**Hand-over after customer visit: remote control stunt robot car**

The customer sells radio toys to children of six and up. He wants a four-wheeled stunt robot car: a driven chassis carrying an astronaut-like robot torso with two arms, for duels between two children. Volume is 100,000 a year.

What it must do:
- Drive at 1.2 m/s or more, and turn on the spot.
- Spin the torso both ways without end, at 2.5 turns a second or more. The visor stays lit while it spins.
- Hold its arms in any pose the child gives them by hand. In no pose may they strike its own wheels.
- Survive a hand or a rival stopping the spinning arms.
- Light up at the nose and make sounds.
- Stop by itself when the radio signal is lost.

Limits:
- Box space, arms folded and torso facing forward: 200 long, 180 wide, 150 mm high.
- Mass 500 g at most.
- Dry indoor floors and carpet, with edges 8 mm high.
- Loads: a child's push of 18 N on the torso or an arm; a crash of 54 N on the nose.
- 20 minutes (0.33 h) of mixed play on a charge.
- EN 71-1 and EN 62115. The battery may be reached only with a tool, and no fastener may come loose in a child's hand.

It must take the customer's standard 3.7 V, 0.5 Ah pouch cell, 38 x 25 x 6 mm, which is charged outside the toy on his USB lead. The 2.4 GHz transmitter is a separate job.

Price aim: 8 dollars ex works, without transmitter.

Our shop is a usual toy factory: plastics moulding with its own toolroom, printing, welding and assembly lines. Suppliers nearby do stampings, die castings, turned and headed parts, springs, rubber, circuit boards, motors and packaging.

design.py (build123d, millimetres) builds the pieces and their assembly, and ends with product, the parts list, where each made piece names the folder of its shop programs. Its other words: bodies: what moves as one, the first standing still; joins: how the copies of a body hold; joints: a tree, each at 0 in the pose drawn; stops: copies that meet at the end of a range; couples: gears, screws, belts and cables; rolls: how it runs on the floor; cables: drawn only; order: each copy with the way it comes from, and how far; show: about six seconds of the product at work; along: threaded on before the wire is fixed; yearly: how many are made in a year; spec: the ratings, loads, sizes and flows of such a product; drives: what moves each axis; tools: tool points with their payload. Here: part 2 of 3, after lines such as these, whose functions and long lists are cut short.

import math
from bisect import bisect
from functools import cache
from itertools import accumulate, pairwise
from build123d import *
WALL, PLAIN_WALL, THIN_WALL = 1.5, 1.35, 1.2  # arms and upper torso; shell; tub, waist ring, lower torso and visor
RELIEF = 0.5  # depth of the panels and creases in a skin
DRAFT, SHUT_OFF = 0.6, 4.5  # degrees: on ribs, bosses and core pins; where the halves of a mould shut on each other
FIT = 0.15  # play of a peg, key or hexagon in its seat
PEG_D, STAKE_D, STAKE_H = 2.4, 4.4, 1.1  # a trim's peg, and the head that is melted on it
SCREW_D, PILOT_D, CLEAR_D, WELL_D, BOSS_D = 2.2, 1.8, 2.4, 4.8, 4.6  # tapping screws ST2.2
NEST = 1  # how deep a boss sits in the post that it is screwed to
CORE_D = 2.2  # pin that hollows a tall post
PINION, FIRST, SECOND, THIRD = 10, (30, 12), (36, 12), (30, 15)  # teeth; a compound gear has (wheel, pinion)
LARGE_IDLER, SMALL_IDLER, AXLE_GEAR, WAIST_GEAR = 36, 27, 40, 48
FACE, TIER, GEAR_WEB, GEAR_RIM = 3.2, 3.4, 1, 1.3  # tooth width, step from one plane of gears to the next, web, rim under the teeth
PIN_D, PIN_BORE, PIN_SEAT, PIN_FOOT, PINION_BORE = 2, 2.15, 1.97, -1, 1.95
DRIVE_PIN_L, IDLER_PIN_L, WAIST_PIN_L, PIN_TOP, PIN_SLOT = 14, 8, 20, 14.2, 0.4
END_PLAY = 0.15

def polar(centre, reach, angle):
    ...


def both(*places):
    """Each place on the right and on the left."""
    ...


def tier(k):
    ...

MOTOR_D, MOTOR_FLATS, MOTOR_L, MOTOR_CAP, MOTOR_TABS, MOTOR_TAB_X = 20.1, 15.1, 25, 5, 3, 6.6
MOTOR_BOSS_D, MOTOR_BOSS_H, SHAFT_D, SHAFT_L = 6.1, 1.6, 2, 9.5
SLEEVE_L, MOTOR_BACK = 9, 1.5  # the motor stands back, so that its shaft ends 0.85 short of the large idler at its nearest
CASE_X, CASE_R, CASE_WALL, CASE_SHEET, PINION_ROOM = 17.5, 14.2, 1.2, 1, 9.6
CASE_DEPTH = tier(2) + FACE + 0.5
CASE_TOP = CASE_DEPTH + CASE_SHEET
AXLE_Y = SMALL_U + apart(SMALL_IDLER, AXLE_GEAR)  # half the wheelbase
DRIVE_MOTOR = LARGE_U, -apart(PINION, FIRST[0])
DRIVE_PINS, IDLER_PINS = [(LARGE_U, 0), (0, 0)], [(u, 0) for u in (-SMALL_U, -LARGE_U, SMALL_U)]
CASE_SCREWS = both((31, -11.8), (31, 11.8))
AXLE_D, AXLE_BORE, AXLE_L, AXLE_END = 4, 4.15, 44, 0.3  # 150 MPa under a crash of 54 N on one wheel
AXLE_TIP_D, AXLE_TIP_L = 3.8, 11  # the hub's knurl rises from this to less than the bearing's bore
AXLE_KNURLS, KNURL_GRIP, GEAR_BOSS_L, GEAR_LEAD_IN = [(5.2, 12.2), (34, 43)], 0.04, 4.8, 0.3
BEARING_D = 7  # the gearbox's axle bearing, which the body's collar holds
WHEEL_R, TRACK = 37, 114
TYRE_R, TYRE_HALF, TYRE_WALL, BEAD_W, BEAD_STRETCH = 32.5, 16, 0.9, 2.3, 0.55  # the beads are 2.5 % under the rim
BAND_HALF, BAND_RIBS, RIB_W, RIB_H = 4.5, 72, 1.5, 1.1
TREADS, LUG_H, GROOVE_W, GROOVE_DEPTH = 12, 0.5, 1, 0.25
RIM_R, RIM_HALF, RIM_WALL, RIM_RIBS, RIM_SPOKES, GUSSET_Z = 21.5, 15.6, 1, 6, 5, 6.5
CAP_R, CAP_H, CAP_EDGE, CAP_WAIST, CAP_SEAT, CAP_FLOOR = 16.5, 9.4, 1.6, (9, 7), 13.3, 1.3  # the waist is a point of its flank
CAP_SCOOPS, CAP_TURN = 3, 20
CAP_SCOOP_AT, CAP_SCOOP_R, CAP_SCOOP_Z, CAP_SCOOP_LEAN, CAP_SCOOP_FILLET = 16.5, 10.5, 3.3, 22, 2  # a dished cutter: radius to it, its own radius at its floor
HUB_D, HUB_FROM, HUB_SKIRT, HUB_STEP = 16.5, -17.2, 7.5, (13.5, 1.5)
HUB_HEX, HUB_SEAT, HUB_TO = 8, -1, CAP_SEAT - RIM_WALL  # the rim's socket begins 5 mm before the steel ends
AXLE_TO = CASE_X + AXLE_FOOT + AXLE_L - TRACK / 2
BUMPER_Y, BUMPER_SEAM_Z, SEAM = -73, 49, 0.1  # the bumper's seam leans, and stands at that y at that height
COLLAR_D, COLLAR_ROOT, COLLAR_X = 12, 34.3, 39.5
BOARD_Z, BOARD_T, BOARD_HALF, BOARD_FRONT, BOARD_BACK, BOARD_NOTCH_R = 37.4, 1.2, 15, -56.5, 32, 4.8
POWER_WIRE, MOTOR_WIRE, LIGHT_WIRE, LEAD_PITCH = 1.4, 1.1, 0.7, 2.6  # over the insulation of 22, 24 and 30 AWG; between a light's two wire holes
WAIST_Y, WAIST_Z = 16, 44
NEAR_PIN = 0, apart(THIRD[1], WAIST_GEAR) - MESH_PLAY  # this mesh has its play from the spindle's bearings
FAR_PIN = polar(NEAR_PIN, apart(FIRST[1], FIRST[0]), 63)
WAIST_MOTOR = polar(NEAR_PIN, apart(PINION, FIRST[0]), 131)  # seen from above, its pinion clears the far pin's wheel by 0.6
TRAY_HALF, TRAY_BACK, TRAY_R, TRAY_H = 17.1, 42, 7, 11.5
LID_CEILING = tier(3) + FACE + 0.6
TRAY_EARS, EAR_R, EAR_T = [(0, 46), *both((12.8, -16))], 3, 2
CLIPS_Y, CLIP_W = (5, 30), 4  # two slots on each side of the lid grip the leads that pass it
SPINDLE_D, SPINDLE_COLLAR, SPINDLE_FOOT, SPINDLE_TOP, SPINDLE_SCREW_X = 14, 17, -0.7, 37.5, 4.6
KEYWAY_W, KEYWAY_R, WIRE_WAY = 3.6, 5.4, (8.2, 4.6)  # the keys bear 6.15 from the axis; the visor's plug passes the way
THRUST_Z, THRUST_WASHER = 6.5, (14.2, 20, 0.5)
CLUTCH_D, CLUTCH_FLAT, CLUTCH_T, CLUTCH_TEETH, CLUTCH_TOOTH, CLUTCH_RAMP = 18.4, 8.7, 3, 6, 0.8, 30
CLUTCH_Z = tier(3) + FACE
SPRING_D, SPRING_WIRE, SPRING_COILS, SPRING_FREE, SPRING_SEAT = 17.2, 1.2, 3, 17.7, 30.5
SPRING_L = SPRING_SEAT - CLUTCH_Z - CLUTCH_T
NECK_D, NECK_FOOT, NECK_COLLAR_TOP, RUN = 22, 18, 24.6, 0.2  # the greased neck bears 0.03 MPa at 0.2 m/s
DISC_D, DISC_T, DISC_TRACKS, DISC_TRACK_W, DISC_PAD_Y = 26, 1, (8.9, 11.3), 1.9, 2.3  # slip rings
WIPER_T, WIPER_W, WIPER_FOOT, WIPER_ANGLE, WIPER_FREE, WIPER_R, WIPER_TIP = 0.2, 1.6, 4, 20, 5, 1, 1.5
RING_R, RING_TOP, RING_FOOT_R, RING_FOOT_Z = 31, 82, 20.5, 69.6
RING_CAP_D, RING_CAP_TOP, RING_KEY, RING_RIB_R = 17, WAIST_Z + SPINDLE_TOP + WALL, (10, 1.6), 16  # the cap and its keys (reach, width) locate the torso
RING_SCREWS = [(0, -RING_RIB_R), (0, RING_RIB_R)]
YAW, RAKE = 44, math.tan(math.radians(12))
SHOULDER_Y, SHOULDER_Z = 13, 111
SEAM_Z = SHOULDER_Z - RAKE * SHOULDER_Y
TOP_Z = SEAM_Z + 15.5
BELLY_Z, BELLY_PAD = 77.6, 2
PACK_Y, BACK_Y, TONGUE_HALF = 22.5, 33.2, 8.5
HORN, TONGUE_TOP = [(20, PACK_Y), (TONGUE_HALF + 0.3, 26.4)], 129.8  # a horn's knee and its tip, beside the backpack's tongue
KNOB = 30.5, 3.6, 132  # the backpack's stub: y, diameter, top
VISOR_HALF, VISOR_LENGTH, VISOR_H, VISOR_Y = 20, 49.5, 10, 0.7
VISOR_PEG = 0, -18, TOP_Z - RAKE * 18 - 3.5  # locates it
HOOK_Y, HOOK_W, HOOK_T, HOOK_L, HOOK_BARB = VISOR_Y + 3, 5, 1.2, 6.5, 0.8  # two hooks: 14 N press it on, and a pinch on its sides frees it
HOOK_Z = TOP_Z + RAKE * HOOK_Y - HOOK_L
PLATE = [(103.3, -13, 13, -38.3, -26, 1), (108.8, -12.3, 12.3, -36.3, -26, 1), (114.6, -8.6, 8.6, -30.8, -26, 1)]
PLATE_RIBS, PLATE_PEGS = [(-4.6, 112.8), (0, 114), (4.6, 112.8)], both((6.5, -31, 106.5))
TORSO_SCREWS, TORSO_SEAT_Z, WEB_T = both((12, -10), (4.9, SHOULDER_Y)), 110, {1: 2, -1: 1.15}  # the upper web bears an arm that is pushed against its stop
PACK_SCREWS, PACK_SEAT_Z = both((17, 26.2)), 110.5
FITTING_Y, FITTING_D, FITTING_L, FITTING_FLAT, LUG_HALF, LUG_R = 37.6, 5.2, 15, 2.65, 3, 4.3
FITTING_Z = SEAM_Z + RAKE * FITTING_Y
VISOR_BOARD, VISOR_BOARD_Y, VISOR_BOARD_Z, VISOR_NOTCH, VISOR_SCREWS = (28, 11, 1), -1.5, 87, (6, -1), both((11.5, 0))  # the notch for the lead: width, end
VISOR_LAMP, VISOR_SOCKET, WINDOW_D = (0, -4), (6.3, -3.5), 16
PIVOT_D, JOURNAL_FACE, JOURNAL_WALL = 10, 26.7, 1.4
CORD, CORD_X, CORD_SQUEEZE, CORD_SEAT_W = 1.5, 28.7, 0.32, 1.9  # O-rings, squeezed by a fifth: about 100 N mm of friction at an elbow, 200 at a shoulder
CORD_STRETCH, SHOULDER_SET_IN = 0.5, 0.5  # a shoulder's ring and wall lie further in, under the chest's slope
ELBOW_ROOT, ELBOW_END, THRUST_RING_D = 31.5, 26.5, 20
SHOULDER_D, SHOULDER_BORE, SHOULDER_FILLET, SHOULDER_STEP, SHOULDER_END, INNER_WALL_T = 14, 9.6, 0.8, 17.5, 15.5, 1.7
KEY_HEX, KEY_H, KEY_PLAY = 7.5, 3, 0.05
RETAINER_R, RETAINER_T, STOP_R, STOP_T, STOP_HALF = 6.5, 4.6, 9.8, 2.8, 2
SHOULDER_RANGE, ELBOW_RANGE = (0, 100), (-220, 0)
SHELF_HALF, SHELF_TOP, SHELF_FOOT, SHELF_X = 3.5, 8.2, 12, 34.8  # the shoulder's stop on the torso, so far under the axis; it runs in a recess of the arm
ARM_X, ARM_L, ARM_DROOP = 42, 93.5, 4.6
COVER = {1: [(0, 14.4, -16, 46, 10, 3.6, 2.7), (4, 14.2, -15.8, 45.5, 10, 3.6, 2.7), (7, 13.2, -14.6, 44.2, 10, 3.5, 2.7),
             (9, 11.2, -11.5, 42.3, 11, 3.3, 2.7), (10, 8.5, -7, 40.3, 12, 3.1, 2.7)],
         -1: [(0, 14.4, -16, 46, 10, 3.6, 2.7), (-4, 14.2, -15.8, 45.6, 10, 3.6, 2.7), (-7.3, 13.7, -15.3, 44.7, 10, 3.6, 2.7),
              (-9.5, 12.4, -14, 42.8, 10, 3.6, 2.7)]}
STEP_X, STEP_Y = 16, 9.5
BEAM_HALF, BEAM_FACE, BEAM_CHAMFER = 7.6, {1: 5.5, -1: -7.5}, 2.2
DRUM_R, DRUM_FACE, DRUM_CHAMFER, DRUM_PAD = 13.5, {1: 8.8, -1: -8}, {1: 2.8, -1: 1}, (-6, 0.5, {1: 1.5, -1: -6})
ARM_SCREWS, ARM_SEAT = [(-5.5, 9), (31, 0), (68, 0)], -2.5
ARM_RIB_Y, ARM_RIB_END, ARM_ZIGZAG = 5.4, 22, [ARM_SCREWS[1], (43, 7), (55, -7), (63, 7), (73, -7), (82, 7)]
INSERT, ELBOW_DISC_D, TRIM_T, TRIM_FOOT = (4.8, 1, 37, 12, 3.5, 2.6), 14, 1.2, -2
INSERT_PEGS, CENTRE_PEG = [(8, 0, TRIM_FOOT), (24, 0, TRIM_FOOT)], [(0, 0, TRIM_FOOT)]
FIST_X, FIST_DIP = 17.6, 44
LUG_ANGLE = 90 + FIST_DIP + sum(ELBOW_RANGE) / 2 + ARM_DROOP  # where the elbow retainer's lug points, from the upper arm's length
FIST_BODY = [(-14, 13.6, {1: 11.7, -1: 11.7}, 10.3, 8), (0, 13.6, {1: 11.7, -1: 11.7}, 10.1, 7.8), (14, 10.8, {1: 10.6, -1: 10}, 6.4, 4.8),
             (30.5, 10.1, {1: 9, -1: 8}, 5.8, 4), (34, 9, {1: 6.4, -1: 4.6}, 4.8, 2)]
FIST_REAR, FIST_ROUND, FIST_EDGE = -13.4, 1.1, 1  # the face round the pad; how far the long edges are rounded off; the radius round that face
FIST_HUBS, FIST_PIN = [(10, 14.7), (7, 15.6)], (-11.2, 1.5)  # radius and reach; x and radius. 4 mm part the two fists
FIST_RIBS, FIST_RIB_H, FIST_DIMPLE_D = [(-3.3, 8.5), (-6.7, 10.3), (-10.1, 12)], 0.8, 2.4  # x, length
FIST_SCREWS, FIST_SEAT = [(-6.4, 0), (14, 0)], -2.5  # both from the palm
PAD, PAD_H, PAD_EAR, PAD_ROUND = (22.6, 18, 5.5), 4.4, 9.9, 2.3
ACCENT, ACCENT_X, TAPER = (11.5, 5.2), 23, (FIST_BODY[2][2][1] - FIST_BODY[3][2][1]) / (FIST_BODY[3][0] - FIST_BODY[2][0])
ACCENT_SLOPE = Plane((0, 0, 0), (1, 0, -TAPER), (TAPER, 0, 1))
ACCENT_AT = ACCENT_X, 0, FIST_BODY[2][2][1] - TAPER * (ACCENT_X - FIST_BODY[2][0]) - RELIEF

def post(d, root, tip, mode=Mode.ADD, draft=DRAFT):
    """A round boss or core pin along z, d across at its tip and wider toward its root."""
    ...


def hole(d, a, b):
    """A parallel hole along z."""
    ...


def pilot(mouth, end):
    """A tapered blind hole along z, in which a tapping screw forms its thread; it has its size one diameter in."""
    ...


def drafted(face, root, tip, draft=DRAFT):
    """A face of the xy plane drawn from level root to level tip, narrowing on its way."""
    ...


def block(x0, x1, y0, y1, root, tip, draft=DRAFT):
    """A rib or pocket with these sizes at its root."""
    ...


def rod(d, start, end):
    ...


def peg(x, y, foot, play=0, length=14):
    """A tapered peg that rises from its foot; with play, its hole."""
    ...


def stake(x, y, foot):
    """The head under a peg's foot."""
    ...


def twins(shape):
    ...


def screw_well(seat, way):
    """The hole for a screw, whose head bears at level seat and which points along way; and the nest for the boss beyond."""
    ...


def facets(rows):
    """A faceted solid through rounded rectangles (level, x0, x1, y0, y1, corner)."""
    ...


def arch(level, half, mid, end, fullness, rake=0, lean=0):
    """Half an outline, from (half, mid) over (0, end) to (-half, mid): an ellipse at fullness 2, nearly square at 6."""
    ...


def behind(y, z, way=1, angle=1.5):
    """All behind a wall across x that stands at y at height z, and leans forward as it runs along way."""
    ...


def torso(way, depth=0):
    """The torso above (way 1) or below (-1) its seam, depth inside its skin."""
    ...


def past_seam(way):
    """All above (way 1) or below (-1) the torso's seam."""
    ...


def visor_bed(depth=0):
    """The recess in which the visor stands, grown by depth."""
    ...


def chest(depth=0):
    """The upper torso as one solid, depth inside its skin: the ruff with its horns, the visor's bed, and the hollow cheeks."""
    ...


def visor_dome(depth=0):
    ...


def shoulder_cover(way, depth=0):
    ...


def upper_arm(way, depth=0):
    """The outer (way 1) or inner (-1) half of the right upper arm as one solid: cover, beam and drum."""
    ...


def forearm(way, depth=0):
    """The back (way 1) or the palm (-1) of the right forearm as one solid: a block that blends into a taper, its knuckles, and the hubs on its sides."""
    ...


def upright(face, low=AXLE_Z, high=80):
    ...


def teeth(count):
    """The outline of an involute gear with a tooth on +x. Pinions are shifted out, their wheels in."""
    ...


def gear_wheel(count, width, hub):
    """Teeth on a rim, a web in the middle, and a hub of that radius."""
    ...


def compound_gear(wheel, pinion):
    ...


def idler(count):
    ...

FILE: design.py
def make_pinion():
    with BuildPart() as pinion:
        extrude(teeth(PINION), FACE + 0.2)
        hole(PINION_BORE, 0, FACE + 0.2)
        chamfer(pinion.faces().sort_by(Axis.Z)[0].inner_wires()[0].edges(), 0.3)
    return pinion.part


def make_first_gear():
    return compound_gear(*FIRST)


def make_second_gear():
    return compound_gear(*SECOND)


def make_third_gear():
    return compound_gear(*THIRD)


def make_large_idler():
    return idler(LARGE_IDLER)


def make_small_idler():
    return idler(SMALL_IDLER)


def make_axle_gear():
    with BuildPart() as gear:  # the axle enters it from the toothed side, inner end first
        gear_wheel(AXLE_GEAR, FACE, BEARING_D / 2)
        post(BEARING_D - 0.4, 0, -GEAR_BOSS_L)
        hole(AXLE_D - KNURL_GRIP, -GEAR_BOSS_L, FACE)
        chamfer(gear.edges().filter_by(GeomType.CIRCLE).group_by(Axis.Z)[-1].sort_by(SortBy.RADIUS).filter_by(lambda edge: edge.is_closed)[0], GEAR_LEAD_IN)
    return gear.part


# ---- Drive gearbox, the same on both sides

def motor_outline(play):
    with BuildSketch() as outline:
        Circle(MOTOR_D / 2 + play)
        Rectangle(2 * MOTOR_D, MOTOR_FLATS + 2 * play, mode=Mode.INTERSECT)
    return outline.face()


def motor_sleeve():
    """Holds a 130 motor by its flats and centres its boss."""
    add(drafted(motor_outline(CASE_WALL + 0.2), 0, -SLEEVE_L))
    add(upright(motor_outline(CASE_WALL + 0.2), 0, CASE_WALL))


def motor_seat():
    add(drafted(motor_outline(0.1), -SLEEVE_L, 0), mode=Mode.SUBTRACT)
    post(MOTOR_BOSS_D + 2.6, 0, -MOTOR_BACK)
    hole(MOTOR_BOSS_D + 0.1, -MOTOR_BACK, CASE_WALL + 0.01)


def case_outline(depth=0):
    with BuildSketch() as outline:
        SlotCenterToCenter(2 * AXLE_Y, 2 * (CASE_R - depth))
    return outline.face()


def make_gear_case():
    with BuildPart() as case:
        add(drafted(case_outline(), 0, CASE_DEPTH))
        with Locations(DRIVE_MOTOR):
            motor_sleeve()
            post(PINION_ROOM + 2 * CASE_WALL, 0.5, CASE_DEPTH)
            post(PINION_ROOM, CASE_DEPTH, CASE_SHEET, Mode.SUBTRACT)
        hollow = drafted(case_outline(CASE_WALL - 0.2), CASE_DEPTH, CASE_SHEET)
        add(hollow.fillet(CASE_WALL / 2, hollow.edges().group_by(Axis.Z)[0]), mode=Mode.SUBTRACT)
        for k, pin in enumerate(DRIVE_PINS):
            with Locations(pin):
                post(BOSS_D - 0.4, 0.5, tier(k) - END_PLAY)
                post(BOSS_D - 0.4, 0, PIN_TOP - DRIVE_PIN_L - 1.1)
                hole(PIN_SEAT, PIN_TOP - DRIVE_PIN_L, CASE_DEPTH)
        with Locations(IDLER_PINS):
            post(BOSS_D - 0.4, 0.5, tier(2) - END_PLAY)
            post(CORE_D, 0, PIN_TOP - IDLER_PIN_L - 1.2, Mode.SUBTRACT)
            hole(PIN_SEAT, PIN_TOP - IDLER_PIN_L, CASE_DEPTH)
        with Locations(both((AXLE_Y, 0))):
            post(BEARING_D - 0.4, CASE_WALL / 2, tier(2) - GEAR_BOSS_L - END_PLAY)
            post(AXLE_BORE, tier(2), 0, Mode.SUBTRACT)
        with Locations(CASE_SCREWS):
            post(BOSS_D - 0.2, 0.5, CASE_DEPTH)
            pilot(CASE_DEPTH, CASE_DEPTH - 9)
        with Locations(DRIVE_MOTOR):
            motor_seat()
    return case.part


def make_gear_cover():
    thrust = tier(2) + FACE + END_PLAY
    with BuildPart() as cover:
        add(upright(case_outline(0.15), CASE_DEPTH, CASE_TOP))
        with Locations(DRIVE_MOTOR):
            post(PINION_ROOM + 2 * CASE_WALL, CASE_DEPTH, CASE_TOP, draft=0)
        with Locations(DRIVE_PINS + IDLER_PINS):
            post(BOSS_D - 0.4, thrust, PIN_TOP + 1.1, draft=0)
            hole(PIN_D + 0.05, thrust, PIN_TOP + 0.1)
        with BuildSketch(Plane.XY.offset(thrust)):  # the middle pin locates the cover; the others lie in slots that take up its shrinkage
            with Locations([pin for pin in DRIVE_PINS + IDLER_PINS if pin[0]]):
                SlotCenterToCenter(PIN_SLOT, PIN_D + 0.05)
        extrude(amount=PIN_TOP + 0.1 - thrust, mode=Mode.SUBTRACT)
        with Locations(both((AXLE_Y, 0))):
            post(BEARING_D - 0.1, thrust, COLLAR_X - CASE_X)
            post(AXLE_BORE, thrust, COLLAR_X - CASE_X, Mode.SUBTRACT)
        with Locations(CASE_SCREWS):
            hole(CLEAR_D, CASE_DEPTH, CASE_TOP)
        chamfer(cover.faces().group_by(Axis.Z)[0].edges().filter_by(GeomType.CIRCLE).filter_by(lambda edge: edge.radius < AXLE_BORE * 0.6), 0.3)
    return cover.part


def make_axle():
    step = AXLE_L - AXLE_TIP_L
    with BuildPart() as axle:  # knurled under the gear and under the hub
        with BuildSketch(Plane.XZ):
            Polygon((0, 0), (AXLE_D / 2, 0), (AXLE_D / 2, step - 0.5), (AXLE_TIP_D / 2, step), (AXLE_TIP_D / 2, AXLE_L), (0, AXLE_L), align=None)
        revolve(axis=Axis.Z)
        chamfer(axle.edges().group_by(Axis.Z)[0] + axle.edges().group_by(Axis.Z)[-1], AXLE_END)
    return axle.part


# ---- Wheels

def tyre_ring(depth, band):
    """The tyre as a full ring, depth under its skin; its band stands so far out."""
    lip, side, shoulder = (RIM_R - BEAD_STRETCH, RIM_HALF - 0.4 - depth), (RIM_R + 3.5, TYRE_HALF - depth), (TYRE_R - depth, BAND_HALF - depth / 2)
    with BuildPart() as ring:
        with BuildSketch(Plane.XZ):
            with BuildLine():
                TangentArc(side, lip, tangent=(-1, 0))
                ThreePointArc(side, (TYRE_R - 2.4 - 0.8 * depth, TYRE_HALF - 3.8 - 0.6 * depth), shoulder)
                mirror(about=Plane.XZ)
                ThreePointArc(shoulder, (band, 0), (shoulder[0], -shoulder[1]))
                Line(lip, (lip[0], -lip[1]))
            make_face()
        revolve(axis=Axis.Z)
    return ring.solid().rotate(Axis.Z, 180 + 180 / TREADS)


def make_tyre():
    slope = Plane((TYRE_R, 0, TYRE_HALF - 2.4), (0, 1, 0), (0.85, 0, 0.52))  # over the middle of the shoulder
    with BuildSketch(slope) as lug:
        with BuildLine():
            outer = Bezier((-6.3, 4.6), (-3, -4.6), (3, -4.6), (6.3, 4.6))
            inner = Bezier((-2.2, 4.6), (-1.3, 0.8), (1.3, 0.8), (2.2, 4.6))
            Line(outer @ 0, inner @ 0)
            Line(outer @ 1, inner @ 1)
        make_face()
    with BuildSketch(slope) as zigzag:
        for centre, angle, length in (((5, -3.5), 45, 7.4), ((-4.6, -4.2), -45, 5.4)):
            with Locations(centre):
                Rectangle(length, GROOVE_W, rotation=angle)

    def tread(pattern, high, low):
        """A pattern on both shoulders all round, between two depths under the skin."""
        prisms = [Solid.extrude(face, slope.z_dir * -9) for face in pattern.sketch.faces()]
        with BuildPart() as layer:
            with PolarLocations(0, TREADS):
                add([prism.rotate(Axis.X, over) for prism in prisms for over in (0, 180)], clean=False)
            add(tyre_ring(high, WHEEL_R), mode=Mode.INTERSECT, clean=False)
            add(tyre_ring(low, WHEEL_R - 2), mode=Mode.SUBTRACT, clean=False)
        return layer.solids()

    lugs, grooves = tread(lug, -LUG_H, TYRE_WALL / 2), tread(zigzag, -LUG_H, GROOVE_DEPTH)
    with BuildPart() as rib:
        with BuildSketch(Plane.XZ):
            with BuildLine():
                crest = ThreePointArc((TYRE_R - 0.5, BAND_HALF + 0.3), (WHEEL_R, 0), (TYRE_R - 0.5, -BAND_HALF - 0.3))
                root = ThreePointArc((TYRE_R - 0.5, BAND_HALF - 0.3), (WHEEL_R - RIB_H - 0.5, 0), (TYRE_R - 0.5, 0.3 - BAND_HALF))
                Line(crest @ 0, root @ 0)
                Line(crest @ 1, root @ 1)
            make_face()
        extrude(amount=RIB_W / 2, both=True)
    with BuildPart() as tyre:
        add(tyre_ring(0, WHEEL_R - RIB_H))
        add(tyre_ring(TYRE_WALL, WHEEL_R - RIB_H - TYRE_WALL) - rod(2 * RIM_R + 3, (0, 0, -20), (0, 0, 20)), mode=Mode.SUBTRACT)  # hollow
        hole(2 * RIM_R + 3.2, BEAD_W - RIM_HALF, RIM_HALF - BEAD_W)
        add(lugs, clean=False)
        add(grooves, mode=Mode.SUBTRACT, clean=False)
        with PolarLocations(0, BAND_RIBS):
            add(rib.solid(), clean=False)
    return tyre.part


def hexagon(flats):
    return Face(Wire.make_polygon([polar((0, 0), flats / math.sqrt(3), 60 * k) for k in range(6)]))


def make_rim():
    inner = RIM_R - RIM_WALL
    with BuildPart() as hollow:  # its corners are rounded, so that the rim has no notch inside
        with BuildSketch(Plane.XZ) as section:
            Polygon((0, -RIM_HALF), (inner - 0.03, -RIM_HALF), (inner - 0.3, RIM_HALF - RIM_WALL - 0.4), (CAP_R + 0.5, HUB_TO), (0, HUB_TO), align=None)
            fillet(section.vertices().filter_by_position(Axis.Y, 0, RIM_HALF).filter_by_position(Axis.X, CAP_R, RIM_R), 0.7)
        revolve(axis=Axis.Z)
        with PolarLocations(0, RIM_SPOKES, start_angle=180 / RIM_SPOKES):  # gussets behind the spokes
            add(block(HUB_HEX / 2, RIM_R, -0.56, 0.56, RIM_HALF - 1, GUSSET_Z), mode=Mode.SUBTRACT)
        roots = hollow.edges(Select.LAST).filter_by_position(Axis.Z, GUSSET_Z + 0.1, RIM_HALF)
        fillet(roots.filter_by(lambda edge: Vector(edge.center().X, edge.center().Y).length > HUB_HEX), RIM_WALL / 2)
    with BuildPart() as rim:
        with BuildSketch(Plane.XZ):  # its face is dished toward the cap
            Polygon((0, CAP_SEAT), (CAP_R + FIT, CAP_SEAT), (RIM_R - 1, RIM_HALF), (RIM_R - 0.5, RIM_HALF), (RIM_R - 0.1, RIM_HALF - 0.5), (RIM_R + 0.08, 0), (RIM_R - 0.12, -RIM_HALF),
                    (0, -RIM_HALF), align=None)
        revolve(axis=Axis.Z)
        add(hollow.solid(), mode=Mode.SUBTRACT)
        with PolarLocations(0, RIM_RIBS):  # these keep the tyre's beads apart
            add([block(RIM_R - 0.5, RIM_R + 1.2, -0.6, 0.6, 0, way * (RIM_HALF - BEAD_W - 0.1)) for way in (-1, 1)])
        add(drafted(hexagon(HUB_HEX + 2.6), HUB_TO, HUB_SEAT))
        add(drafted(hexagon(HUB_HEX + FIT / 2), HUB_SEAT, HUB_TO), mode=Mode.SUBTRACT)
        chamfer(rim.faces().filter_by(Plane.XY).filter_by_position(Axis.Z, HUB_SEAT - 0.1, HUB_SEAT + 0.1)[0].inner_wires()[0].edges(), 0.3)
        hole(CLEAR_D, HUB_TO, CAP_SEAT)
        with PolarLocations(11.3, RIM_SPOKES):
            hole(8.5, HUB_TO, CAP_SEAT)
    return rim.part


def make_wheel_hub():
    (step_d, step_l), rim = HUB_STEP, HUB_FROM + HUB_SKIRT
    flats = HUB_HEX + 2 * (HUB_SEAT - HUB_FROM - WALL) * math.tan(math.radians(DRAFT))
    with BuildPart() as hub:
        post(HUB_D, rim, HUB_FROM + step_l, draft=1)
        post(step_d, HUB_FROM + step_l, HUB_FROM, draft=1)
        chamfer(hub.edges().group_by(Axis.Z)[0], 0.4)
        post(HUB_D - 2 * RIM_WALL, rim, HUB_FROM + step_l + RIM_WALL, Mode.SUBTRACT, 1)
        add(drafted(hexagon(flats), HUB_FROM + WALL, HUB_TO))  # drives the rim, which is drawn on to its end
        chamfer(hub.faces().sort_by(Axis.Z)[-1].edges(), 0.4)
        post(AXLE_D + 0.02, HUB_FROM, AXLE_TO - AXLE_TIP_L + 1.8, Mode.SUBTRACT)
        hole(AXLE_TIP_D - KNURL_GRIP, HUB_FROM, AXLE_TO)
        chamfer(hub.faces().sort_by(Axis.Z)[0].inner_wires()[0].edges(), 0.4)
        pilot(HUB_TO, AXLE_TO)
    return hub.part


def cap_dome(depth=0):
    """A peaked dome with three broad scoops, which leave three spokes standing."""
    edge, lean = (CAP_R - depth, CAP_EDGE - 0.4 * depth), math.radians(CAP_SCOOP_LEAN)
    floor, foot = CAP_SCOOP_Z - depth, CAP_SCOOP_R + depth * (1 - math.sin(lean)) / math.cos(lean)
    with BuildPart() as scoop:
        with BuildSketch(Plane.XZ) as section:
            Polygon((0, floor), (foot, floor), (foot + CAP_H * math.tan(lean), floor + CAP_H), (0, floor + CAP_H), align=None)
            fillet(section.vertices().group_by(Axis.Y)[0].sort_by(Axis.X)[-1], CAP_SCOOP_FILLET + depth)
        revolve(axis=Axis.Z)
    with BuildPart() as dome:
        with BuildSketch(Plane.XZ):
            with BuildLine():
                ThreePointArc((0, CAP_H - depth), (CAP_WAIST[0] - 0.4 * depth, CAP_WAIST[1] - 0.9 * depth), edge)
                Polyline(edge, (edge[0], -depth), (0, -depth), (0, CAP_H - depth))
            make_face()
        revolve(axis=Axis.Z)
        with PolarLocations(CAP_SCOOP_AT, CAP_SCOOPS, start_angle=180 / CAP_SCOOPS):
            add(scoop.solid(), mode=Mode.SUBTRACT)
    return dome.solid()


def make_hub_cap():
    with BuildPart() as cap:
        add(cap_dome())
        add(cap_dome(RIM_WALL), mode=Mode.SUBTRACT)
        post(WELL_D + 1.7, CAP_H - RIM_WALL, 0)
        post(WELL_D - 0.3, CAP_H, CAP_FLOOR, Mode.SUBTRACT)
        hole(CLEAR_D, 0, CAP_FLOOR)
    return cap.part


# ---- Waist but for the ring

def tray_outline(depth=0):
    with BuildSketch() as outline:
        with Locations((0, TRAY_BACK - depth)):
            Rectangle(2 * (TRAY_HALF - depth), TRAY_BACK - depth, align=(Align.CENTER, Align.MAX))
        fillet(outline.vertices().group_by(Axis.Y)[-1], TRAY_R - depth)
        Circle(TRAY_HALF - depth)
    return outline.face()


def tray_half(way, reach, wall):
    """A shallow box from the gearbox's seam to level reach, with three ears."""
    with BuildSketch(mode=Mode.PRIVATE) as ears:
        for x, y in TRAY_EARS:
            with Locations(Location((x, y), math.degrees(math.atan2(y, x)))):
                with Locations((-EAR_R, 0)):
                    SlotOverall(4 * EAR_R, 2 * EAR_R)
    add(drafted(tray_outline(), TRAY_H, reach))
    add([upright(ear, *sorted((TRAY_H, TRAY_H + way * EAR_T))) for ear in ears.faces()])
    add(drafted(tray_outline(wall), TRAY_H, reach - way * CASE_WALL), mode=Mode.SUBTRACT)
    with Locations(TRAY_EARS):
        hole(CLEAR_D, TRAY_H - EAR_T, TRAY_H + EAR_T)


def make_waist_tray():
    with BuildPart() as tray:
        tray_half(-1, 0, CASE_WALL)
        with Locations(Location(WAIST_MOTOR, 90)):
            motor_sleeve()
        for pin, seat in ((NEAR_PIN, tier(0)), (FAR_PIN, tier(1))):
            with Locations(pin):
                post(BOSS_D - 0.4, 0.5, seat - END_PLAY)
                post(BOSS_D - 0.4, 0, PIN_FOOT - 1)
                hole(PIN_SEAT, PIN_FOOT, TRAY_H)
        post(SPINDLE_D + 3.6, 0.5, THRUST_Z)
        post(SPINDLE_D + RUN - 0.1, THRUST_Z, 0, Mode.SUBTRACT)
        with Locations(Location(WAIST_MOTOR, 90)):
            motor_seat()
    return tray.part


def make_waist_lid():
    top = LID_CEILING + CASE_WALL
    with BuildPart() as lid:
        tray_half(1, top, CASE_SHEET)
        for side, wire in ((-1, MOTOR_WIRE), (1, POWER_WIRE)):
            for y in CLIPS_Y:
                lip = TRAY_HALF + wire - 0.05
                add([block(*sorted((side * x0, side * (lip + CASE_WALL))), y - CLIP_W / 2, y + CLIP_W / 2, TRAY_H, z)
                     for x0, z in ((TRAY_HALF - 0.5, TRAY_H + CASE_WALL), (lip, TRAY_H + CASE_WALL + 2 * wire + 0.6))])
        for pin, gear in ((NEAR_PIN, tier(3)), (FAR_PIN, tier(2))):
            with Locations(pin):
                post(BOSS_D - 0.4, top - 0.5, gear + FACE + END_PLAY)
                post(BOSS_D - 0.4, top, PIN_FOOT + WAIST_PIN_L + 1.1)
                hole(PIN_D + 0.05, TRAY_H, PIN_FOOT + WAIST_PIN_L + 0.1)
        post(NECK_D + RUN + 2 * WALL, top, NECK_COLLAR_TOP)
        post(NECK_D + RUN - 0.1, NECK_COLLAR_TOP, LID_CEILING, Mode.SUBTRACT)
        chamfer(lid.faces().sort_by(Axis.Z)[-1].inner_wires()[0].edges(), 0.4)
    return lid.part


def keyed_shaft(root, tip, play=0, draft=DRAFT):
    """The spindle above the waist gear, with a keyway on either side."""
    grown = play - (tip - root) * math.tan(math.radians(draft))
    with BuildPart(mode=Mode.PRIVATE) as shaft:
        post(SPINDLE_D + 2 * grown, root, tip, draft=draft)
        with PolarLocations(0, 2):
            add(block(grown - KEYWAY_W / 2, KEYWAY_W / 2 - grown, KEYWAY_R + grown, SPINDLE_D, tip, root, draft), mode=Mode.SUBTRACT)
    return shaft.solid()


def wire_way():
    with BuildSketch() as outline:
        SlotOverall(*WIRE_WAY, rotation=90)
    return outline.face()


def make_spindle():
    collar, middle = THRUST_Z + THRUST_WASHER[2], (SPINDLE_FOOT + SPINDLE_TOP) / 2
    with BuildPart() as spindle:
        post(SPINDLE_D - 0.15, collar, SPINDLE_FOOT)
        chamfer(spindle.edges().group_by(Axis.Z)[0], 0.4)
        post(SPINDLE_COLLAR, collar, collar + WALL)
        post(SPINDLE_D + 0.02, collar + 1, CLUTCH_Z - 0.2)
        with PolarLocations(0, CLUTCH_TEETH, start_angle=30):  # the waist gear stands on these
            add(block(SPINDLE_D / 2 - 0.5, SPINDLE_COLLAR / 2 - 0.15, -0.8, 0.8, collar + 1, tier(3)))
        add(keyed_shaft(CLUTCH_Z - 0.2, SPINDLE_TOP))
        chamfer(spindle.faces().sort_by(Axis.Z)[-1].edges(), 0.4)
        add([drafted(wire_way(), end, collar) for end in (SPINDLE_FOOT, SPINDLE_TOP)], mode=Mode.SUBTRACT)
        with Locations(both((SPINDLE_SCREW_X, 0))):
            pilot(SPINDLE_FOOT, middle - 0.8)
            pilot(SPINDLE_TOP, middle + 0.8)
    return spindle.part


def clutch_teeth(mode, level, reach):
    foot = 0.3 + CLUTCH_TOOTH / math.tan(math.radians(CLUTCH_RAMP))
    with PolarLocations(0, CLUTCH_TEETH):
        tooth = Face(Wire.make_polygon([(SPINDLE_D / 2 - reach + 0.3, y, level + z) for y, z in ((-foot, 0), (foot, 0), (0.3, CLUTCH_TOOTH), (-0.3, CLUTCH_TOOTH))]))
        add(Solid.extrude(tooth, ((CLUTCH_D - SPINDLE_D) / 2 - 0.5 + 2 * reach, 0, 0)), mode=mode)


def make_waist_gear():
    with BuildPart() as gear:  # runs free on the spindle, and drives it through the clutch
        gear_wheel(WAIST_GEAR, FACE, CLUTCH_D / 2 + 0.3)
        clutch_teeth(Mode.ADD, FACE, 0)
        hole(SPINDLE_D + RUN + 0.1, 0, FACE)
    return gear.part


def make_clutch_disc():
    with BuildPart() as disc:
        post(CLUTCH_D, 0, CLUTCH_T, draft=0)
        add(block(-CLUTCH_D, CLUTCH_D, CLUTCH_FLAT, CLUTCH_D, 0, CLUTCH_T, 0), mode=Mode.SUBTRACT)  # keeps the gate's stub clear of the waist ring
        add(keyed_shaft(0, CLUTCH_T, RUN / 2, 0), mode=Mode.SUBTRACT)
        clutch_teeth(Mode.SUBTRACT, 0, 0.8)
    return disc.part


def make_clutch_spring():
    with BuildPart() as spring:
        post(SPRING_D, 0, SPRING_L, draft=0)
        hole(SPRING_D - 2 * SPRING_WIRE, 0, SPRING_L)
    return spring.part


def make_waist_ring():
    neck, bore, seat, floor = NECK_D / 2, NECK_D / 2 - WALL, WAIST_Z + SPRING_SEAT, RING_FOOT_Z + THIN_WALL
    with BuildPart() as ring:  # on the free spring its neck and socket have already entered, and its screws draw it down the last 6 mm
        with BuildSketch(Plane.XZ) as section:
            Polygon((0, BELLY_Z), (neck - 0.1, BELLY_Z), (neck, floor), (RING_FOOT_R - 0.5, floor), (RING_R - 1.2, RING_TOP - 0.6), (RING_R - 1.15, RING_TOP), (RING_R - 0.2, RING_TOP),
                    (RING_R, RING_TOP - 1), (RING_FOOT_R, RING_FOOT_Z), (neck, RING_FOOT_Z), (neck - 0.08, WAIST_Z + NECK_FOOT + 0.4), (neck - 0.4, WAIST_Z + NECK_FOOT),
                    (bore, WAIST_Z + NECK_FOOT), (bore - 0.15, seat), (0, seat), align=None)
            fillet(section.vertices().filter_by_position(Axis.Y, RING_FOOT_Z - 0.1, floor + 0.1), THIN_WALL / 2)
        revolve(axis=Axis.Z)
        post(RING_CAP_D - 0.1, BELLY_Z, RING_CAP_TOP)
        chamfer(ring.faces().sort_by(Axis.Z)[-1].edges(), 0.4)
        add(block(-RING_KEY[1] / 2, RING_KEY[1] / 2, -RING_KEY[0], RING_KEY[0], BELLY_Z, BELLY_Z + BELLY_PAD + 1))
        with PolarLocations(0, 4):  # the torso stands on these
            add(block(neck - 0.5, RING_RIB_R + 1, -0.6, 0.6, floor - 0.2, BELLY_Z))
        with Locations(RING_SCREWS):
            post(BOSS_D, floor - 0.2, BELLY_Z)
            pilot(BELLY_Z, floor)
        add(keyed_shaft(WAIST_Z + CLUTCH_Z - 0.2, WAIST_Z + SPINDLE_TOP, 0.05), mode=Mode.SUBTRACT)
        chamfer(ring.faces().filter_by(Plane.XY).filter_by_position(Axis.Z, seat - 0.1, seat + 0.1)[0].inner_wires()[0].edges(), 0.4)
        add(upright(wire_way(), seat, RING_CAP_TOP), mode=Mode.SUBTRACT)
        with Locations(both((SPINDLE_SCREW_X, 0))):
            hole(CLEAR_D, seat, RING_CAP_TOP)
    return ring.part


def make_slip_ring_disc():
    with BuildPart() as disc:
        post(DISC_D, 0, DISC_T, draft=0)
        with Locations(both((SPINDLE_SCREW_X, 0))):
            hole(CLEAR_D, 0, DISC_T)
    return disc.part


def wiper_legs():
    """The length of the wiper's ramp, and how far its crest lies from the start of its foot."""
    angle, rise = math.radians(WIPER_ANGLE), WAIST_Z + SPINDLE_FOOT - DISC_T - BOARD_Z - BOARD_T
    ramp = (rise - WIPER_T - (2 * WIPER_R + WIPER_T) * (1 - math.cos(angle))) / math.sin(angle)
    return ramp, WIPER_FOOT + ramp * math.cos(angle) + (2 * WIPER_R + WIPER_T) * math.sin(angle)


def make_wiper():
    radius = WIPER_R + WIPER_T / 2
    with BuildPart() as wiper:
        with BuildSketch(Plane.XZ):
            with BuildLine() as middle:
                foot = Line((0, WIPER_T / 2), (WIPER_FOOT, WIPER_T / 2))
                heel = JernArc(foot @ 1, foot % 1, radius, WIPER_ANGLE)
                ramp = PolarLine(heel @ 1, wiper_legs()[0], direction=heel % 1)
                crest = JernArc(ramp @ 1, ramp % 1, radius, -2 * WIPER_ANGLE)
                PolarLine(crest @ 1, WIPER_TIP, direction=crest % 1)
            trace(middle.line, WIPER_T)
        extrude(amount=WIPER_W / 2, both=True)
    return wiper.part


# ---- Torso

def cord_seat(d):
    """The diameter of the groove for the O-ring on a peg of diameter d."""
    return d + 2 * (CORD - CORD_SQUEEZE)


def pivot_bore(at, axis, way, d, *more):
    """The half seat of a peg, of its O-ring and of more steps (diameter, from, to), open toward the other half; at lies on the axis in the torso's middle."""
    cuts = []
    for size, a, b in ((d + RUN, JOURNAL_FACE - 1, ELBOW_ROOT + 1), (cord_seat(d), CORD_X - CORD_SEAT_W / 2, CORD_X + CORD_SEAT_W / 2), *more):
        start, across = Vector(at) + Vector(axis) * a, Vector(axis).cross(Vector(0, 0, 1)) * (size / 2)
        down = Vector(0, 0, -way * 3)
        seat = Wire([Edge.make_three_point_arc(start - across, start + Vector(0, 0, way * size / 2), start + across),
                     *Wire.make_polygon([start + across, start + across + down, start - across + down, start - across], close=False).edges()])
        cuts.append(Solid.extrude(Face(seat), Vector(axis) * (b - a)))
    return cuts


def shoulder_seats(way):
    inner = PIVOT_D + FIT, SHOULDER_END, SHOULDER_STEP + 1
    return [cut for side in (-1, 1) for cut in pivot_bore((-side * SHOULDER_SET_IN, SHOULDER_Y, SHOULDER_Z), (side, 0, 0), way, SHOULDER_D, inner)]


def shoulder_journals(way):
    """The two walls in which each shoulder turns; the lower inner one leans on the backpack's post."""
    root, tip, middle = SHOULDER_Z + way * 33, SHOULDER_Z - way * 3, (SHOULDER_END + SHOULDER_STEP) / 2
    taper = 33 * math.tan(math.radians(DRAFT))
    outer, inner, half = cord_seat(SHOULDER_D) / 2 + JOURNAL_WALL + taper, PIVOT_D / 2 + 2 + taper, INNER_WALL_T / 2 + taper
    return [*twins(block(JOURNAL_FACE - SHOULDER_SET_IN - taper, 36, SHOULDER_Y - outer, SHOULDER_Y + outer, root, tip)),
            *twins(block(middle - half, middle + half, SHOULDER_Y - inner, SHOULDER_Y + inner if way > 0 else PACK_SCREWS[0][1] - 2.8, root, tip))]

def shoulder_web(way):
    """A rib over or under the shoulders' axis, which ties their walls to the screw posts; it clears pegs and retainers."""
    root, clear = TOP_Z + 5 if way > 0 else BELLY_Z, SHOULDER_Z + way * (SHOULDER_D / 2 + 0.5)
    half = WEB_T[way] / 2 + abs(root - clear) * math.tan(math.radians(DRAFT))
    spans = [(-CORD_X, CORD_X)] if way > 0 else [(-CORD_X, -SHOULDER_END - 1), (SHOULDER_END + 1, CORD_X)]
    return [block(x0, x1, SHOULDER_Y - half, SHOULDER_Y + half, root, clear) for x0, x1 in spans]


def shoulder_shelves():
    """The stop under each shoulder's peg, on a pad that rises to the peg's seat."""
    y0, y1, foot = SHOULDER_Y - SHELF_HALF, SHOULDER_Y + SHELF_HALF, SHOULDER_Z - SHELF_FOOT
    return [*twins(block(CORD_X + 1.3, SHELF_X, y0, y1, SHOULDER_Z - SHELF_TOP, foot)), *twins(block(CORD_X + 1.3, ELBOW_ROOT - 0.1, y0, y1, SHOULDER_Z - 5, foot + 1))]


def pack_room(play):
    """What the backpack takes of the torso's skin."""
    (x0, y0), (x1, y1) = HORN
    horn = Face(Wire.make_polygon([(x1 - play, y0 - 2), (x0, y0 - 2), (x0, y0 + play), (x1 - play, y1 + play)]))
    return behind(PACK_Y + play, SHOULDER_Z + 10, -1).cut(*twins(upright(horn, TOP_Z - 3, 140)))


def half_lug(way):
    """Half the eye that holds the backpack's fitting."""
    eye = rod(2 * LUG_R, (-LUG_HALF, FITTING_Y, FITTING_Z), (LUG_HALF, FITTING_Y, FITTING_Z))
    arm = Solid.make_box(2 * LUG_HALF, FITTING_Y - BACK_Y + 1, 2 * LUG_R - 0.6, Plane((-LUG_HALF, BACK_Y - 1, FITTING_Z - LUG_R + 0.3)))
    return (eye + arm) & block(0.1 - LUG_HALF, LUG_HALF - 0.1, 20, 60, FITTING_Z - 2 * way, FITTING_Z + 8 * way, 1.5) & past_seam(way)


def fitting_seat():
    return [rod(d, (-x, FITTING_Y, FITTING_Z), (x, FITTING_Y, FITTING_Z)) for d, x in ((FITTING_D, LUG_HALF + 1), (FITTING_D + 1.2, 0.7))]


def make_upper_torso():
    with BuildPart() as inside:
        add([*shoulder_journals(1), *shoulder_web(1)])
        with Locations(TORSO_SCREWS):
            post(WELL_D + 2.4, 135, TORSO_SEAT_Z - WALL - NEST)
        add(twins(block(VISOR_HALF - 0.1, VISOR_HALF + 1.5, HOOK_Y - HOOK_W / 2 - 0.2, HOOK_Y + HOOK_W / 2 + 0.2, TOP_Z + 2, HOOK_Z)))  # the visor's hooks catch under these
        for x, y, foot in (VISOR_PEG, *PLATE_PEGS):
            with Locations((x, y)):
                post(BOSS_D + 0.3, foot + 15, foot)
        add(chest(WALL / 2).cut(past_seam(-1)).fuse(*[rod(9, (x, y, 100), (x, y, 118)) for x, y in TORSO_SCREWS]), mode=Mode.INTERSECT)
    with BuildPart() as shell:
        add(chest())
        add(chest(WALL), mode=Mode.SUBTRACT)
        add(inside.solids())
        add([pack_room(-SEAM / 2), *shoulder_seats(1)], mode=Mode.SUBTRACT)
        with Locations(TORSO_SCREWS):
            post(WELL_D, 135, TORSO_SEAT_Z, Mode.SUBTRACT)
            screw_well(TORSO_SEAT_Z, -1)
        add([peg(*place, FIT) for place in (VISOR_PEG, *PLATE_PEGS)], mode=Mode.SUBTRACT)
        add(twins(block(VISOR_HALF - HOOK_T - 1.1, VISOR_HALF + 0.05, HOOK_Y - HOOK_W / 2 - 0.4, HOOK_Y + HOOK_W / 2 + 0.4, HOOK_Z - 0.5, TOP_Z + 3)), mode=Mode.SUBTRACT)
        with Locations(VISOR_LAMP):
            hole(WINDOW_D, 115, 135)
    return shell.part


def make_backpack():
    boss_z = PACK_SEAT_Z + WALL
    with BuildPart() as bosses:
        with Locations(PACK_SCREWS):
            post(BOSS_D, 135, boss_z)
        add(torso(1, WALL / 2).fuse(*[rod(6, (x, y, 100), (x, y, 118)) for x, y in PACK_SCREWS]), mode=Mode.INTERSECT)
    with BuildPart() as tongue:  # it lies between the horns, and carries the stub
        add(block(-TONGUE_HALF, TONGUE_HALF, PACK_Y + 0.8, BACK_Y - RELIEF, SEAM_Z + RAKE * BACK_Y + LUG_R + 1, TONGUE_TOP, 1))
        fillet(tongue.faces().sort_by(Axis.Z)[-1].edges(), 1)
        with Locations((0, KNOB[0])):
            post(KNOB[1], TOP_Z, KNOB[2], draft=1)
        fillet(tongue.edges().group_by(Axis.Z)[-1], 1.2)
        add(visor_bed(), mode=Mode.SUBTRACT)
    hollow = block(WALL - TONGUE_HALF, TONGUE_HALF - WALL, PACK_Y + 0.8 + WALL, BACK_Y - WALL - 1.2, TOP_Z - 3, TONGUE_TOP - WALL, 1) - visor_bed(WALL)
    with BuildPart() as pack:
        add([torso(1) & pack_room(SEAM / 2), tongue.solid()])
        add([torso(1, WALL), hollow], mode=Mode.SUBTRACT)
        add([*bosses.solids(), half_lug(1)])
        add(fitting_seat(), mode=Mode.SUBTRACT)
        with Locations(PACK_SCREWS):
            pilot(boss_z, boss_z + 12)
    return pack.part


def make_lower_torso():
    post_top, floor = TORSO_SEAT_Z - WALL, BELLY_Z + BELLY_PAD
    with BuildPart() as inside:
        add([*(journal & past_seam(-1) for journal in shoulder_journals(-1)), *shoulder_web(-1)])
        post(2 * RING_R, BELLY_Z, floor)  # a thick floor leads the posts' loads to the waist ring's screws
        with Locations(PACK_SCREWS):
            post(WELL_D + 2.6, BELLY_Z, PACK_SEAT_Z + WALL + NEST)
        with Locations(TORSO_SCREWS):
            post(BOSS_D, BELLY_Z, post_top)
        with Locations(VISOR_SCREWS):
            post(BOSS_D - 0.2, BELLY_Z, VISOR_BOARD_Z)
        add(torso(-1, WALL / 2).fuse(block(-28.8, 28.8, -16, 22, 102, 120)), mode=Mode.INTERSECT)
    with BuildPart() as shell:
        add(torso(-1))
        add(torso(-1, THIN_WALL), mode=Mode.SUBTRACT)
        add([*inside.solids(), half_lug(-1), *shoulder_shelves()])
        add([*shoulder_seats(-1), *fitting_seat()], mode=Mode.SUBTRACT)
        hole(RING_CAP_D + FIT, BELLY_Z, floor)
        add(block(-RING_KEY[1] / 2 - 0.1, RING_KEY[1] / 2 + 0.1, -RING_KEY[0] - 0.2, RING_KEY[0] + 0.2, BELLY_Z, floor), mode=Mode.SUBTRACT)
        with Locations(RING_SCREWS):
            hole(CLEAR_D, BELLY_Z, floor)
        with Locations(VISOR_SCREWS):
            pilot(VISOR_BOARD_Z, floor)
        with Locations(TORSO_SCREWS):
            pilot(post_top, post_top - 7.3)
            post(CORE_D, BELLY_Z - 1, post_top - 8.8, Mode.SUBTRACT)
        with Locations(PACK_SCREWS):
            post(WELL_D, BELLY_Z, PACK_SEAT_Z, Mode.SUBTRACT)
            screw_well(PACK_SEAT_Z, 1)
    return shell.part


def make_visor():
    above = past_seam(1).translate((0, 0, TOP_Z - SEAM_Z + 1)) - visor_dome(WALL / 2)
    with BuildPart() as visor:
        add(visor_dome())
        add(visor_dome(THIN_WALL), mode=Mode.SUBTRACT)
        add(peg(*VISOR_PEG) - above)
        outside, root, barb = VISOR_HALF - FIT, HOOK_Z + HOOK_L + 2, HOOK_Z - RUN
        add(twins(block(outside, VISOR_HALF + 1, -VISOR_HALF, VISOR_HALF, HOOK_Z, root + 3, 0)), mode=Mode.SUBTRACT)  # the rim is flush with the hooks
        with BuildSketch(Plane.XZ.offset(-HOOK_Y), mode=Mode.PRIVATE) as side:  # a lead-in of 35 degrees, and a square ledge
            Polygon((outside - HOOK_T, root), (outside - HOOK_T + FIT, barb - 1.5), (outside, barb - 1.5), (outside + HOOK_BARB, barb - 0.35), (outside + HOOK_BARB, barb),
                    (outside, barb), (outside, root), align=None)
        hook = Solid.extrude(side.sketch.face().translate((0, -HOOK_W / 2, 0)), (0, HOOK_W, 0))
        add(twins(hook - past_seam(1).translate((0, 0, TOP_Z - SEAM_Z + 0.05))))
        add(block(-2, 2, VISOR_Y + VISOR_LENGTH / 2 - 3, VISOR_Y + VISOR_LENGTH / 2 + 1, TOP_Z, TOP_Z + RAKE * (VISOR_Y + VISOR_LENGTH / 2) + 0.6), mode=Mode.SUBTRACT)  # for a blade
    return visor.part


def make_chest_plate():
    (z0, *_, front0, _, _), (z1, *_, front1, _, _) = PLATE[1:]
    pegs = [peg(*place) for place in PLATE_PEGS]
    with BuildPart() as plate:
        add(facets(PLATE))
        for x, top in PLATE_RIBS:
            crest = front0 + (front1 - front0) * (top - z0 - 1) / (z1 - z0)
            add(facets([(z0 + 0.2, x - 1, x + 1, front0 + 0.3, -27, 0.4), (z0 + 1.4, x - 0.95, x + 0.95, front0 + 0.35, -27, 0.4), (top, x - 0.85, x + 0.85, crest, -27, 0.4)]))
        add(chest().cut(*pegs), mode=Mode.SUBTRACT)
        add([stake(*place) for place in PLATE_PEGS])
    return plate.part


def make_backpack_fitting():
    with BuildPart() as fitting:
        for way in (-1, 1):
            post(FITTING_D - 0.15, 0, way * FITTING_L / 2)
        fillet(fitting.edges().group_by(Axis.Z)[0] + fitting.edges().group_by(Axis.Z)[-1], 1.2)
        post(FITTING_D + 1, -0.6, 0.6, draft=0)  # a collar, with a flat for the gate's stub
        add(block(FITTING_FLAT, FITTING_D, -FITTING_D, FITTING_D, -1, 1, 0), mode=Mode.SUBTRACT)
        post(CORE_D, -FITTING_L / 2, FITTING_L / 2 - WALL, Mode.SUBTRACT)
    return fitting.part


# ---- Arms. Each function builds the right one (side -1) or its mirror image, the left (side 1).

def arm_shell(way):
    step = Solid.make_box(40, 10, 30, Plane((STEP_X, STEP_Y, -15))) - shoulder_cover(way, 0.7)
    x0, x1, reach = DRUM_PAD
    pad = drafted(Face(Wire.make_circle(DRUM_R + 0.4, Plane((ARM_L, 0, 0)))), 0, reach[way]) & block(ARM_L + x0, ARM_L + x1, DRUM_R - 4, DRUM_R + 2, 0, reach[way])
    add([upper_arm(way), pad])
    add(step, mode=Mode.SUBTRACT)
    add(upper_arm(way, WALL).cut(Solid.make_box(40, 10, 30, Plane((STEP_X - WALL, STEP_Y - 1, -15))) - shoulder_cover(way, WALL + 0.6)), mode=Mode.SUBTRACT)


def trim_seat():
    """The boss behind a trim's recess, against which its peg is staked."""
    post(STAKE_D + 0.6, -0.5, TRIM_FOOT)
    hole(PEG_D + FIT, TRIM_FOOT, RELIEF)


def insert_outline(play=0):
    half, low, high, mid, n_low, n_high = INSERT
    return Face(Wire([arch(0, half + play, mid, high + play, n_high), arch(0, half + play, mid, low - play, n_low)])).rotate(Axis.Z, -90)


@cache
def outer_arm():
    face, drum, boss_end = COVER[1][-1][0], DRUM_FACE[1], ARM_SEAT + WALL
    with BuildPart() as bosses:
        with Locations(ARM_SCREWS):
            post(BOSS_D, face, boss_end)
        add(upper_arm(1, WALL / 2).fuse(block(-12, ARM_L, -12, 12, 1, ARM_SEAT)), mode=Mode.INTERSECT)
    with BuildPart() as arm:
        arm_shell(1)
        add(bosses.solids())
        for (x, y), top in zip(ARM_SCREWS, (face - 3.5, face - 2.5, BEAM_FACE[1] - 1)):
            with Locations((x, y)):
                pilot(boss_end, top)
        add([upright(insert_outline(0.15), face - RELIEF, face + 1), rod(ELBOW_DISC_D + 0.3, (ARM_L, 0, drum - RELIEF), (ARM_L, 0, drum + 1))], mode=Mode.SUBTRACT)
        with Locations([*((x, y, face - RELIEF) for x, y, _ in INSERT_PEGS), (ARM_L, 0, drum - RELIEF)]):
            trim_seat()
    return arm.solid()


def stop_recess(margin=0):
    """The sector of the arm's inner face that the torso's shelf sweeps; its two ends are the shoulder's stops."""
    ends, reach = [ARM_DROOP - 90 - end for end in SHOULDER_RANGE], 2 * SHELF_FOOT
    with BuildSketch() as sector:
        Polygon((0, 0), *(polar((0, 0), reach, angle) for angle in (ends[1], sum(ends) / 2, ends[0])), align=None)
        for angle in ends:
            Rectangle(reach, 2 * (SHELF_HALF + margin), angle, align=(Align.MIN, Align.CENTER))
        Circle(SHELF_TOP - RUN - 2 * margin, mode=Mode.SUBTRACT)
    face = COVER[-1][-1][0]
    return upright(sector.face(), face - 1, SHELF_X + 0.3 - ARM_X + margin)


def keyed_tip(root, end):
    """The end of a peg: a journal, and a hexagon for the retainer."""
    post(PIVOT_D - 0.07, root, end)
    add(drafted(hexagon(KEY_HEX), end, end - KEY_H))


@cache
def inner_arm():
    face, drum = COVER[-1][-1][0], DRUM_FACE[-1]
    step, tip, root, end = (x - ARM_X for x in (SHOULDER_STEP, SHOULDER_END, ELBOW_ROOT, ELBOW_END))
    with BuildPart() as inside:
        add(stop_recess(WALL))
        post(SHOULDER_BORE + 2 * WALL, face, ARM_SEAT)
        add([block(-20, ARM_RIB_END, y - 0.6, y + 0.6, face, ARM_SEAT) for y in (-ARM_RIB_Y, ARM_RIB_Y)])  # brace the shoulder's peg
        for a, b in pairwise(map(Vector, ARM_ZIGZAG)):  # stiffens the beam against twist
            add(Plane(a, b - a, (0, 0, 1)) * block(-0.3, (b - a).length + 0.3, -0.7, 0.7, face, -0.1))
        with Locations(ARM_SCREWS):
            post(WELL_D + 2.2, face, ARM_SEAT + WALL + NEST)
        add(upper_arm(-1, WALL / 2), mode=Mode.INTERSECT)
    with BuildPart() as arm:
        arm_shell(-1)
        post(SHOULDER_D - 0.25, face + 0.5, step)  # the shoulder's peg
        fillet(arm.edges().filter_by(GeomType.CIRCLE).filter_by_position(Axis.Z, face - 0.01, face + 0.01), SHOULDER_FILLET)
        keyed_tip(step, tip)
        with Locations(Location((ARM_L, 0), LUG_ANGLE)):  # the elbow's peg and thrust ring
            post(THRUST_RING_D, drum + 0.5, root)
            hole(THRUST_RING_D - 2 * THIN_WALL, root, drum)
            post(PIVOT_D + 2.2, drum + 0.5, root)
            keyed_tip(root, end)
        for level in (step, tip, end):  # lead-ins for the O-rings
            chamfer(arm.edges().filter_by(GeomType.CIRCLE).filter_by_position(Axis.Z, level - 0.01, level + 0.01).sort_by(SortBy.RADIUS)[-1], 0.3)
        add(inside.solids())
        add(stop_recess(), mode=Mode.SUBTRACT)
        for x, bore, floor, key in ((0, SHOULDER_BORE - 0.2, step + 1.8, tip), (ARM_L, PIVOT_D - 3.6, end + 2, end)):
            with Locations((x, 0)):
                post(bore, ARM_SEAT, floor, Mode.SUBTRACT)
                pilot(key - KEY_H, floor + 0.1)
        with Locations(ARM_SCREWS):
            post(WELL_D - 0.3, face - 1, ARM_SEAT, Mode.SUBTRACT)
            screw_well(ARM_SEAT, 1)
    return arm.solid()


def handed(shape, side, about):
    with BuildPart() as piece:
        add(shape if side < 0 else shape.mirror(about))
    return piece.part


def make_right_outer_arm():
    return handed(outer_arm(), -1, Plane.XY)


def make_left_outer_arm():
    return handed(outer_arm(), 1, Plane.XY)


def make_right_inner_arm():
    return handed(inner_arm(), -1, Plane.XY)


def make_left_inner_arm():
    return handed(inner_arm(), 1, Plane.XY)


def trim_pegs(places):
    add([part for x, y, foot in places for part in (peg(x, y, foot, length=RELIEF - foot), stake(x, y, foot))])


def make_shoulder_insert():
    with BuildPart() as insert:
        extrude(insert_outline(), TRIM_T, (0, 0, 1))
        trim_pegs(INSERT_PEGS)
    return insert.part


def make_elbow_disc():
    with BuildPart() as disc:
        post(ELBOW_DISC_D, 0, TRIM_T, draft=0)
        chamfer(disc.edges().group_by(Axis.Z)[-1], 0.3)
        trim_pegs(CENTRE_PEG)
    return disc.part


def keyed_cap():
    """Sits on a pivot's hexagon, and keeps the pivot in its journal."""
    post(2 * RETAINER_R, -RETAINER_T, 0)
    add(upright(hexagon(KEY_HEX + KEY_PLAY), -KEY_H, 0), mode=Mode.SUBTRACT)
    hole(CLEAR_D, -RETAINER_T, 0)


def make_shoulder_retainer():
    with BuildPart() as retainer:
        keyed_cap()
    return retainer.part


def make_elbow_retainer():  # either end of its lug meets the stop in the palm, face to face
    half = 180 - (ELBOW_RANGE[1] - ELBOW_RANGE[0]) / 2
    with BuildPart() as retainer:
        with BuildSketch(Plane.XY.offset(-RETAINER_T)):
            apex = STOP_HALF / math.sin(math.radians(half)), 0
            Polygon(apex, *(polar(apex, 2 * STOP_R, angle) for angle in (-half, 0, half)), align=None)
            Circle(STOP_R, mode=Mode.INTERSECT)
        extrude(amount=STOP_T, dir=(0, 0, 1))
        keyed_cap()
    return retainer.part


def pad_outline(play=0):
    with BuildSketch() as outline:
        RectangleRounded(PAD[0] + 2 * play, PAD[1] + 2 * play, PAD[2] + play)
    return outline.face()


def accent_plate(height, play=0):
    """The accent's outline on the slope of the forearm's back, drawn straight up."""
    with BuildSketch(ACCENT_SLOPE) as outline:
        RectangleRounded(ACCENT[0] + 2 * play, ACCENT[1] + 2 * play, 1.5)
    return Solid.extrude(outline.sketch.face(), (0, 0, height))


PAD_PLANE = Plane((FIST_REAR + WALL + 0.5, 0, 0), (0, 1, 0), (-1, 0, 0))


@cache
def fist_half(way):
    top, face, half, boss_z = FIST_BODY[0][2][1], JOURNAL_FACE - FIST_X, cord_seat(PIVOT_D) / 2 + JOURNAL_WALL, FIST_SEAT + WALL
    with BuildPart() as inside:  # journal, stop, the ribs behind the pad and the screws' posts
        add(block(-half, half, face - 0.15, 16, way * 13, 0))
        if way < 0:
            add(block(-STOP_HALF, STOP_HALF, face - RETAINER_T - 0.5, face + 1, -13, -RETAINER_R - 0.3))
        for edge in (-1, 1):
            add(block(PAD_PLANE.origin.X + 1.05, PAD_PLANE.origin.X + 2.3, *sorted((edge * (PAD[0] / 2 - WALL), edge * 16)), way * 13, 0))
        with Locations(FIST_SCREWS):
            post(BOSS_D if way > 0 else WELL_D + 2.2, way * 13, 0)
        add(forearm(way, WALL / 2), mode=Mode.INTERSECT)
    with BuildPart() as fist:
        add(forearm(way))
        add(rod(2 * FIST_PIN[1], (FIST_PIN[0], -13, 0), (FIST_PIN[0], -FIST_HUBS[-1][1], 0)) & block(-20, 20, -30, 0, 0, way * 20))
        add(forearm(way, WALL), mode=Mode.SUBTRACT)
        add(PAD_PLANE * upright(pad_outline(0.1), -1, 4), mode=Mode.SUBTRACT)
        add(inside.solids())
        add(pivot_bore((0, -FIST_X, 0), (0, 1, 0), way, PIVOT_D), mode=Mode.SUBTRACT)
        if way > 0:
            add([facets([(top - 0.3, x - 1, x + 1, -length / 2, length / 2, 0.9), (top + FIST_RIB_H, x - 0.55, x + 0.55, 0.45 - length / 2, length / 2 - 0.45, 0.45)]) for x, length in FIST_RIBS])
            with Locations((FIST_RIBS[1][0], 0)):
                hole(FIST_DIMPLE_D, top - RELIEF, top + 1)
            with Locations(ACCENT_AT):
                add(accent_plate(3, FIT), mode=Mode.SUBTRACT)
                trim_seat()
        with Locations(FIST_SCREWS):
            if way > 0:
                post(BOSS_D - 0.03, 0, boss_z)
                pilot(boss_z, boss_z + 9.5)
            else:
                post(WELL_D - 0.3, -14, FIST_SEAT, Mode.SUBTRACT)
                screw_well(FIST_SEAT, 1)
    return fist.solid()


def make_right_fist_back():
    return handed(fist_half(1), -1, Plane.XZ)


def make_left_fist_back():
    return handed(fist_half(1), 1, Plane.XZ)


def make_right_fist_palm():
    return handed(fist_half(-1), -1, Plane.XZ)


def make_left_fist_palm():
    return handed(fist_half(-1), 1, Plane.XZ)


def make_fist_pad():
    with BuildPart() as hollow:  # with a cross rib for the blows it deals
        add(drafted(pad_outline(-THIN_WALL), -1, PAD_H - WALL))
        add([block(-x, x, -y, y, PAD_H - 1, -1.5) for x, y in ((PAD[0], 0.6), (0.6, PAD[1]))], mode=Mode.SUBTRACT)
        fillet(hollow.edges().filter_by_position(Axis.Z, -0.5, PAD_H), THIN_WALL / 2)
    with BuildPart() as pad:
        add(upright(pad_outline(), -1, PAD_H))
        fillet(pad.edges().group_by(Axis.Z)[-1], PAD_ROUND)
        add(block(-3, 3, -PAD_EAR, PAD_EAR, -1, 0))
        add(hollow.solids(), mode=Mode.SUBTRACT)
    return pad.part


def make_fist_accent():
    with BuildPart() as accent:
        add(accent_plate(TRIM_T))
        chamfer(accent.faces().filter_by(ACCENT_SLOPE).sort_by(Axis.Z)[-1].edges(), 0.3)
        trim_pegs(CENTRE_PEG)
    return accent.part
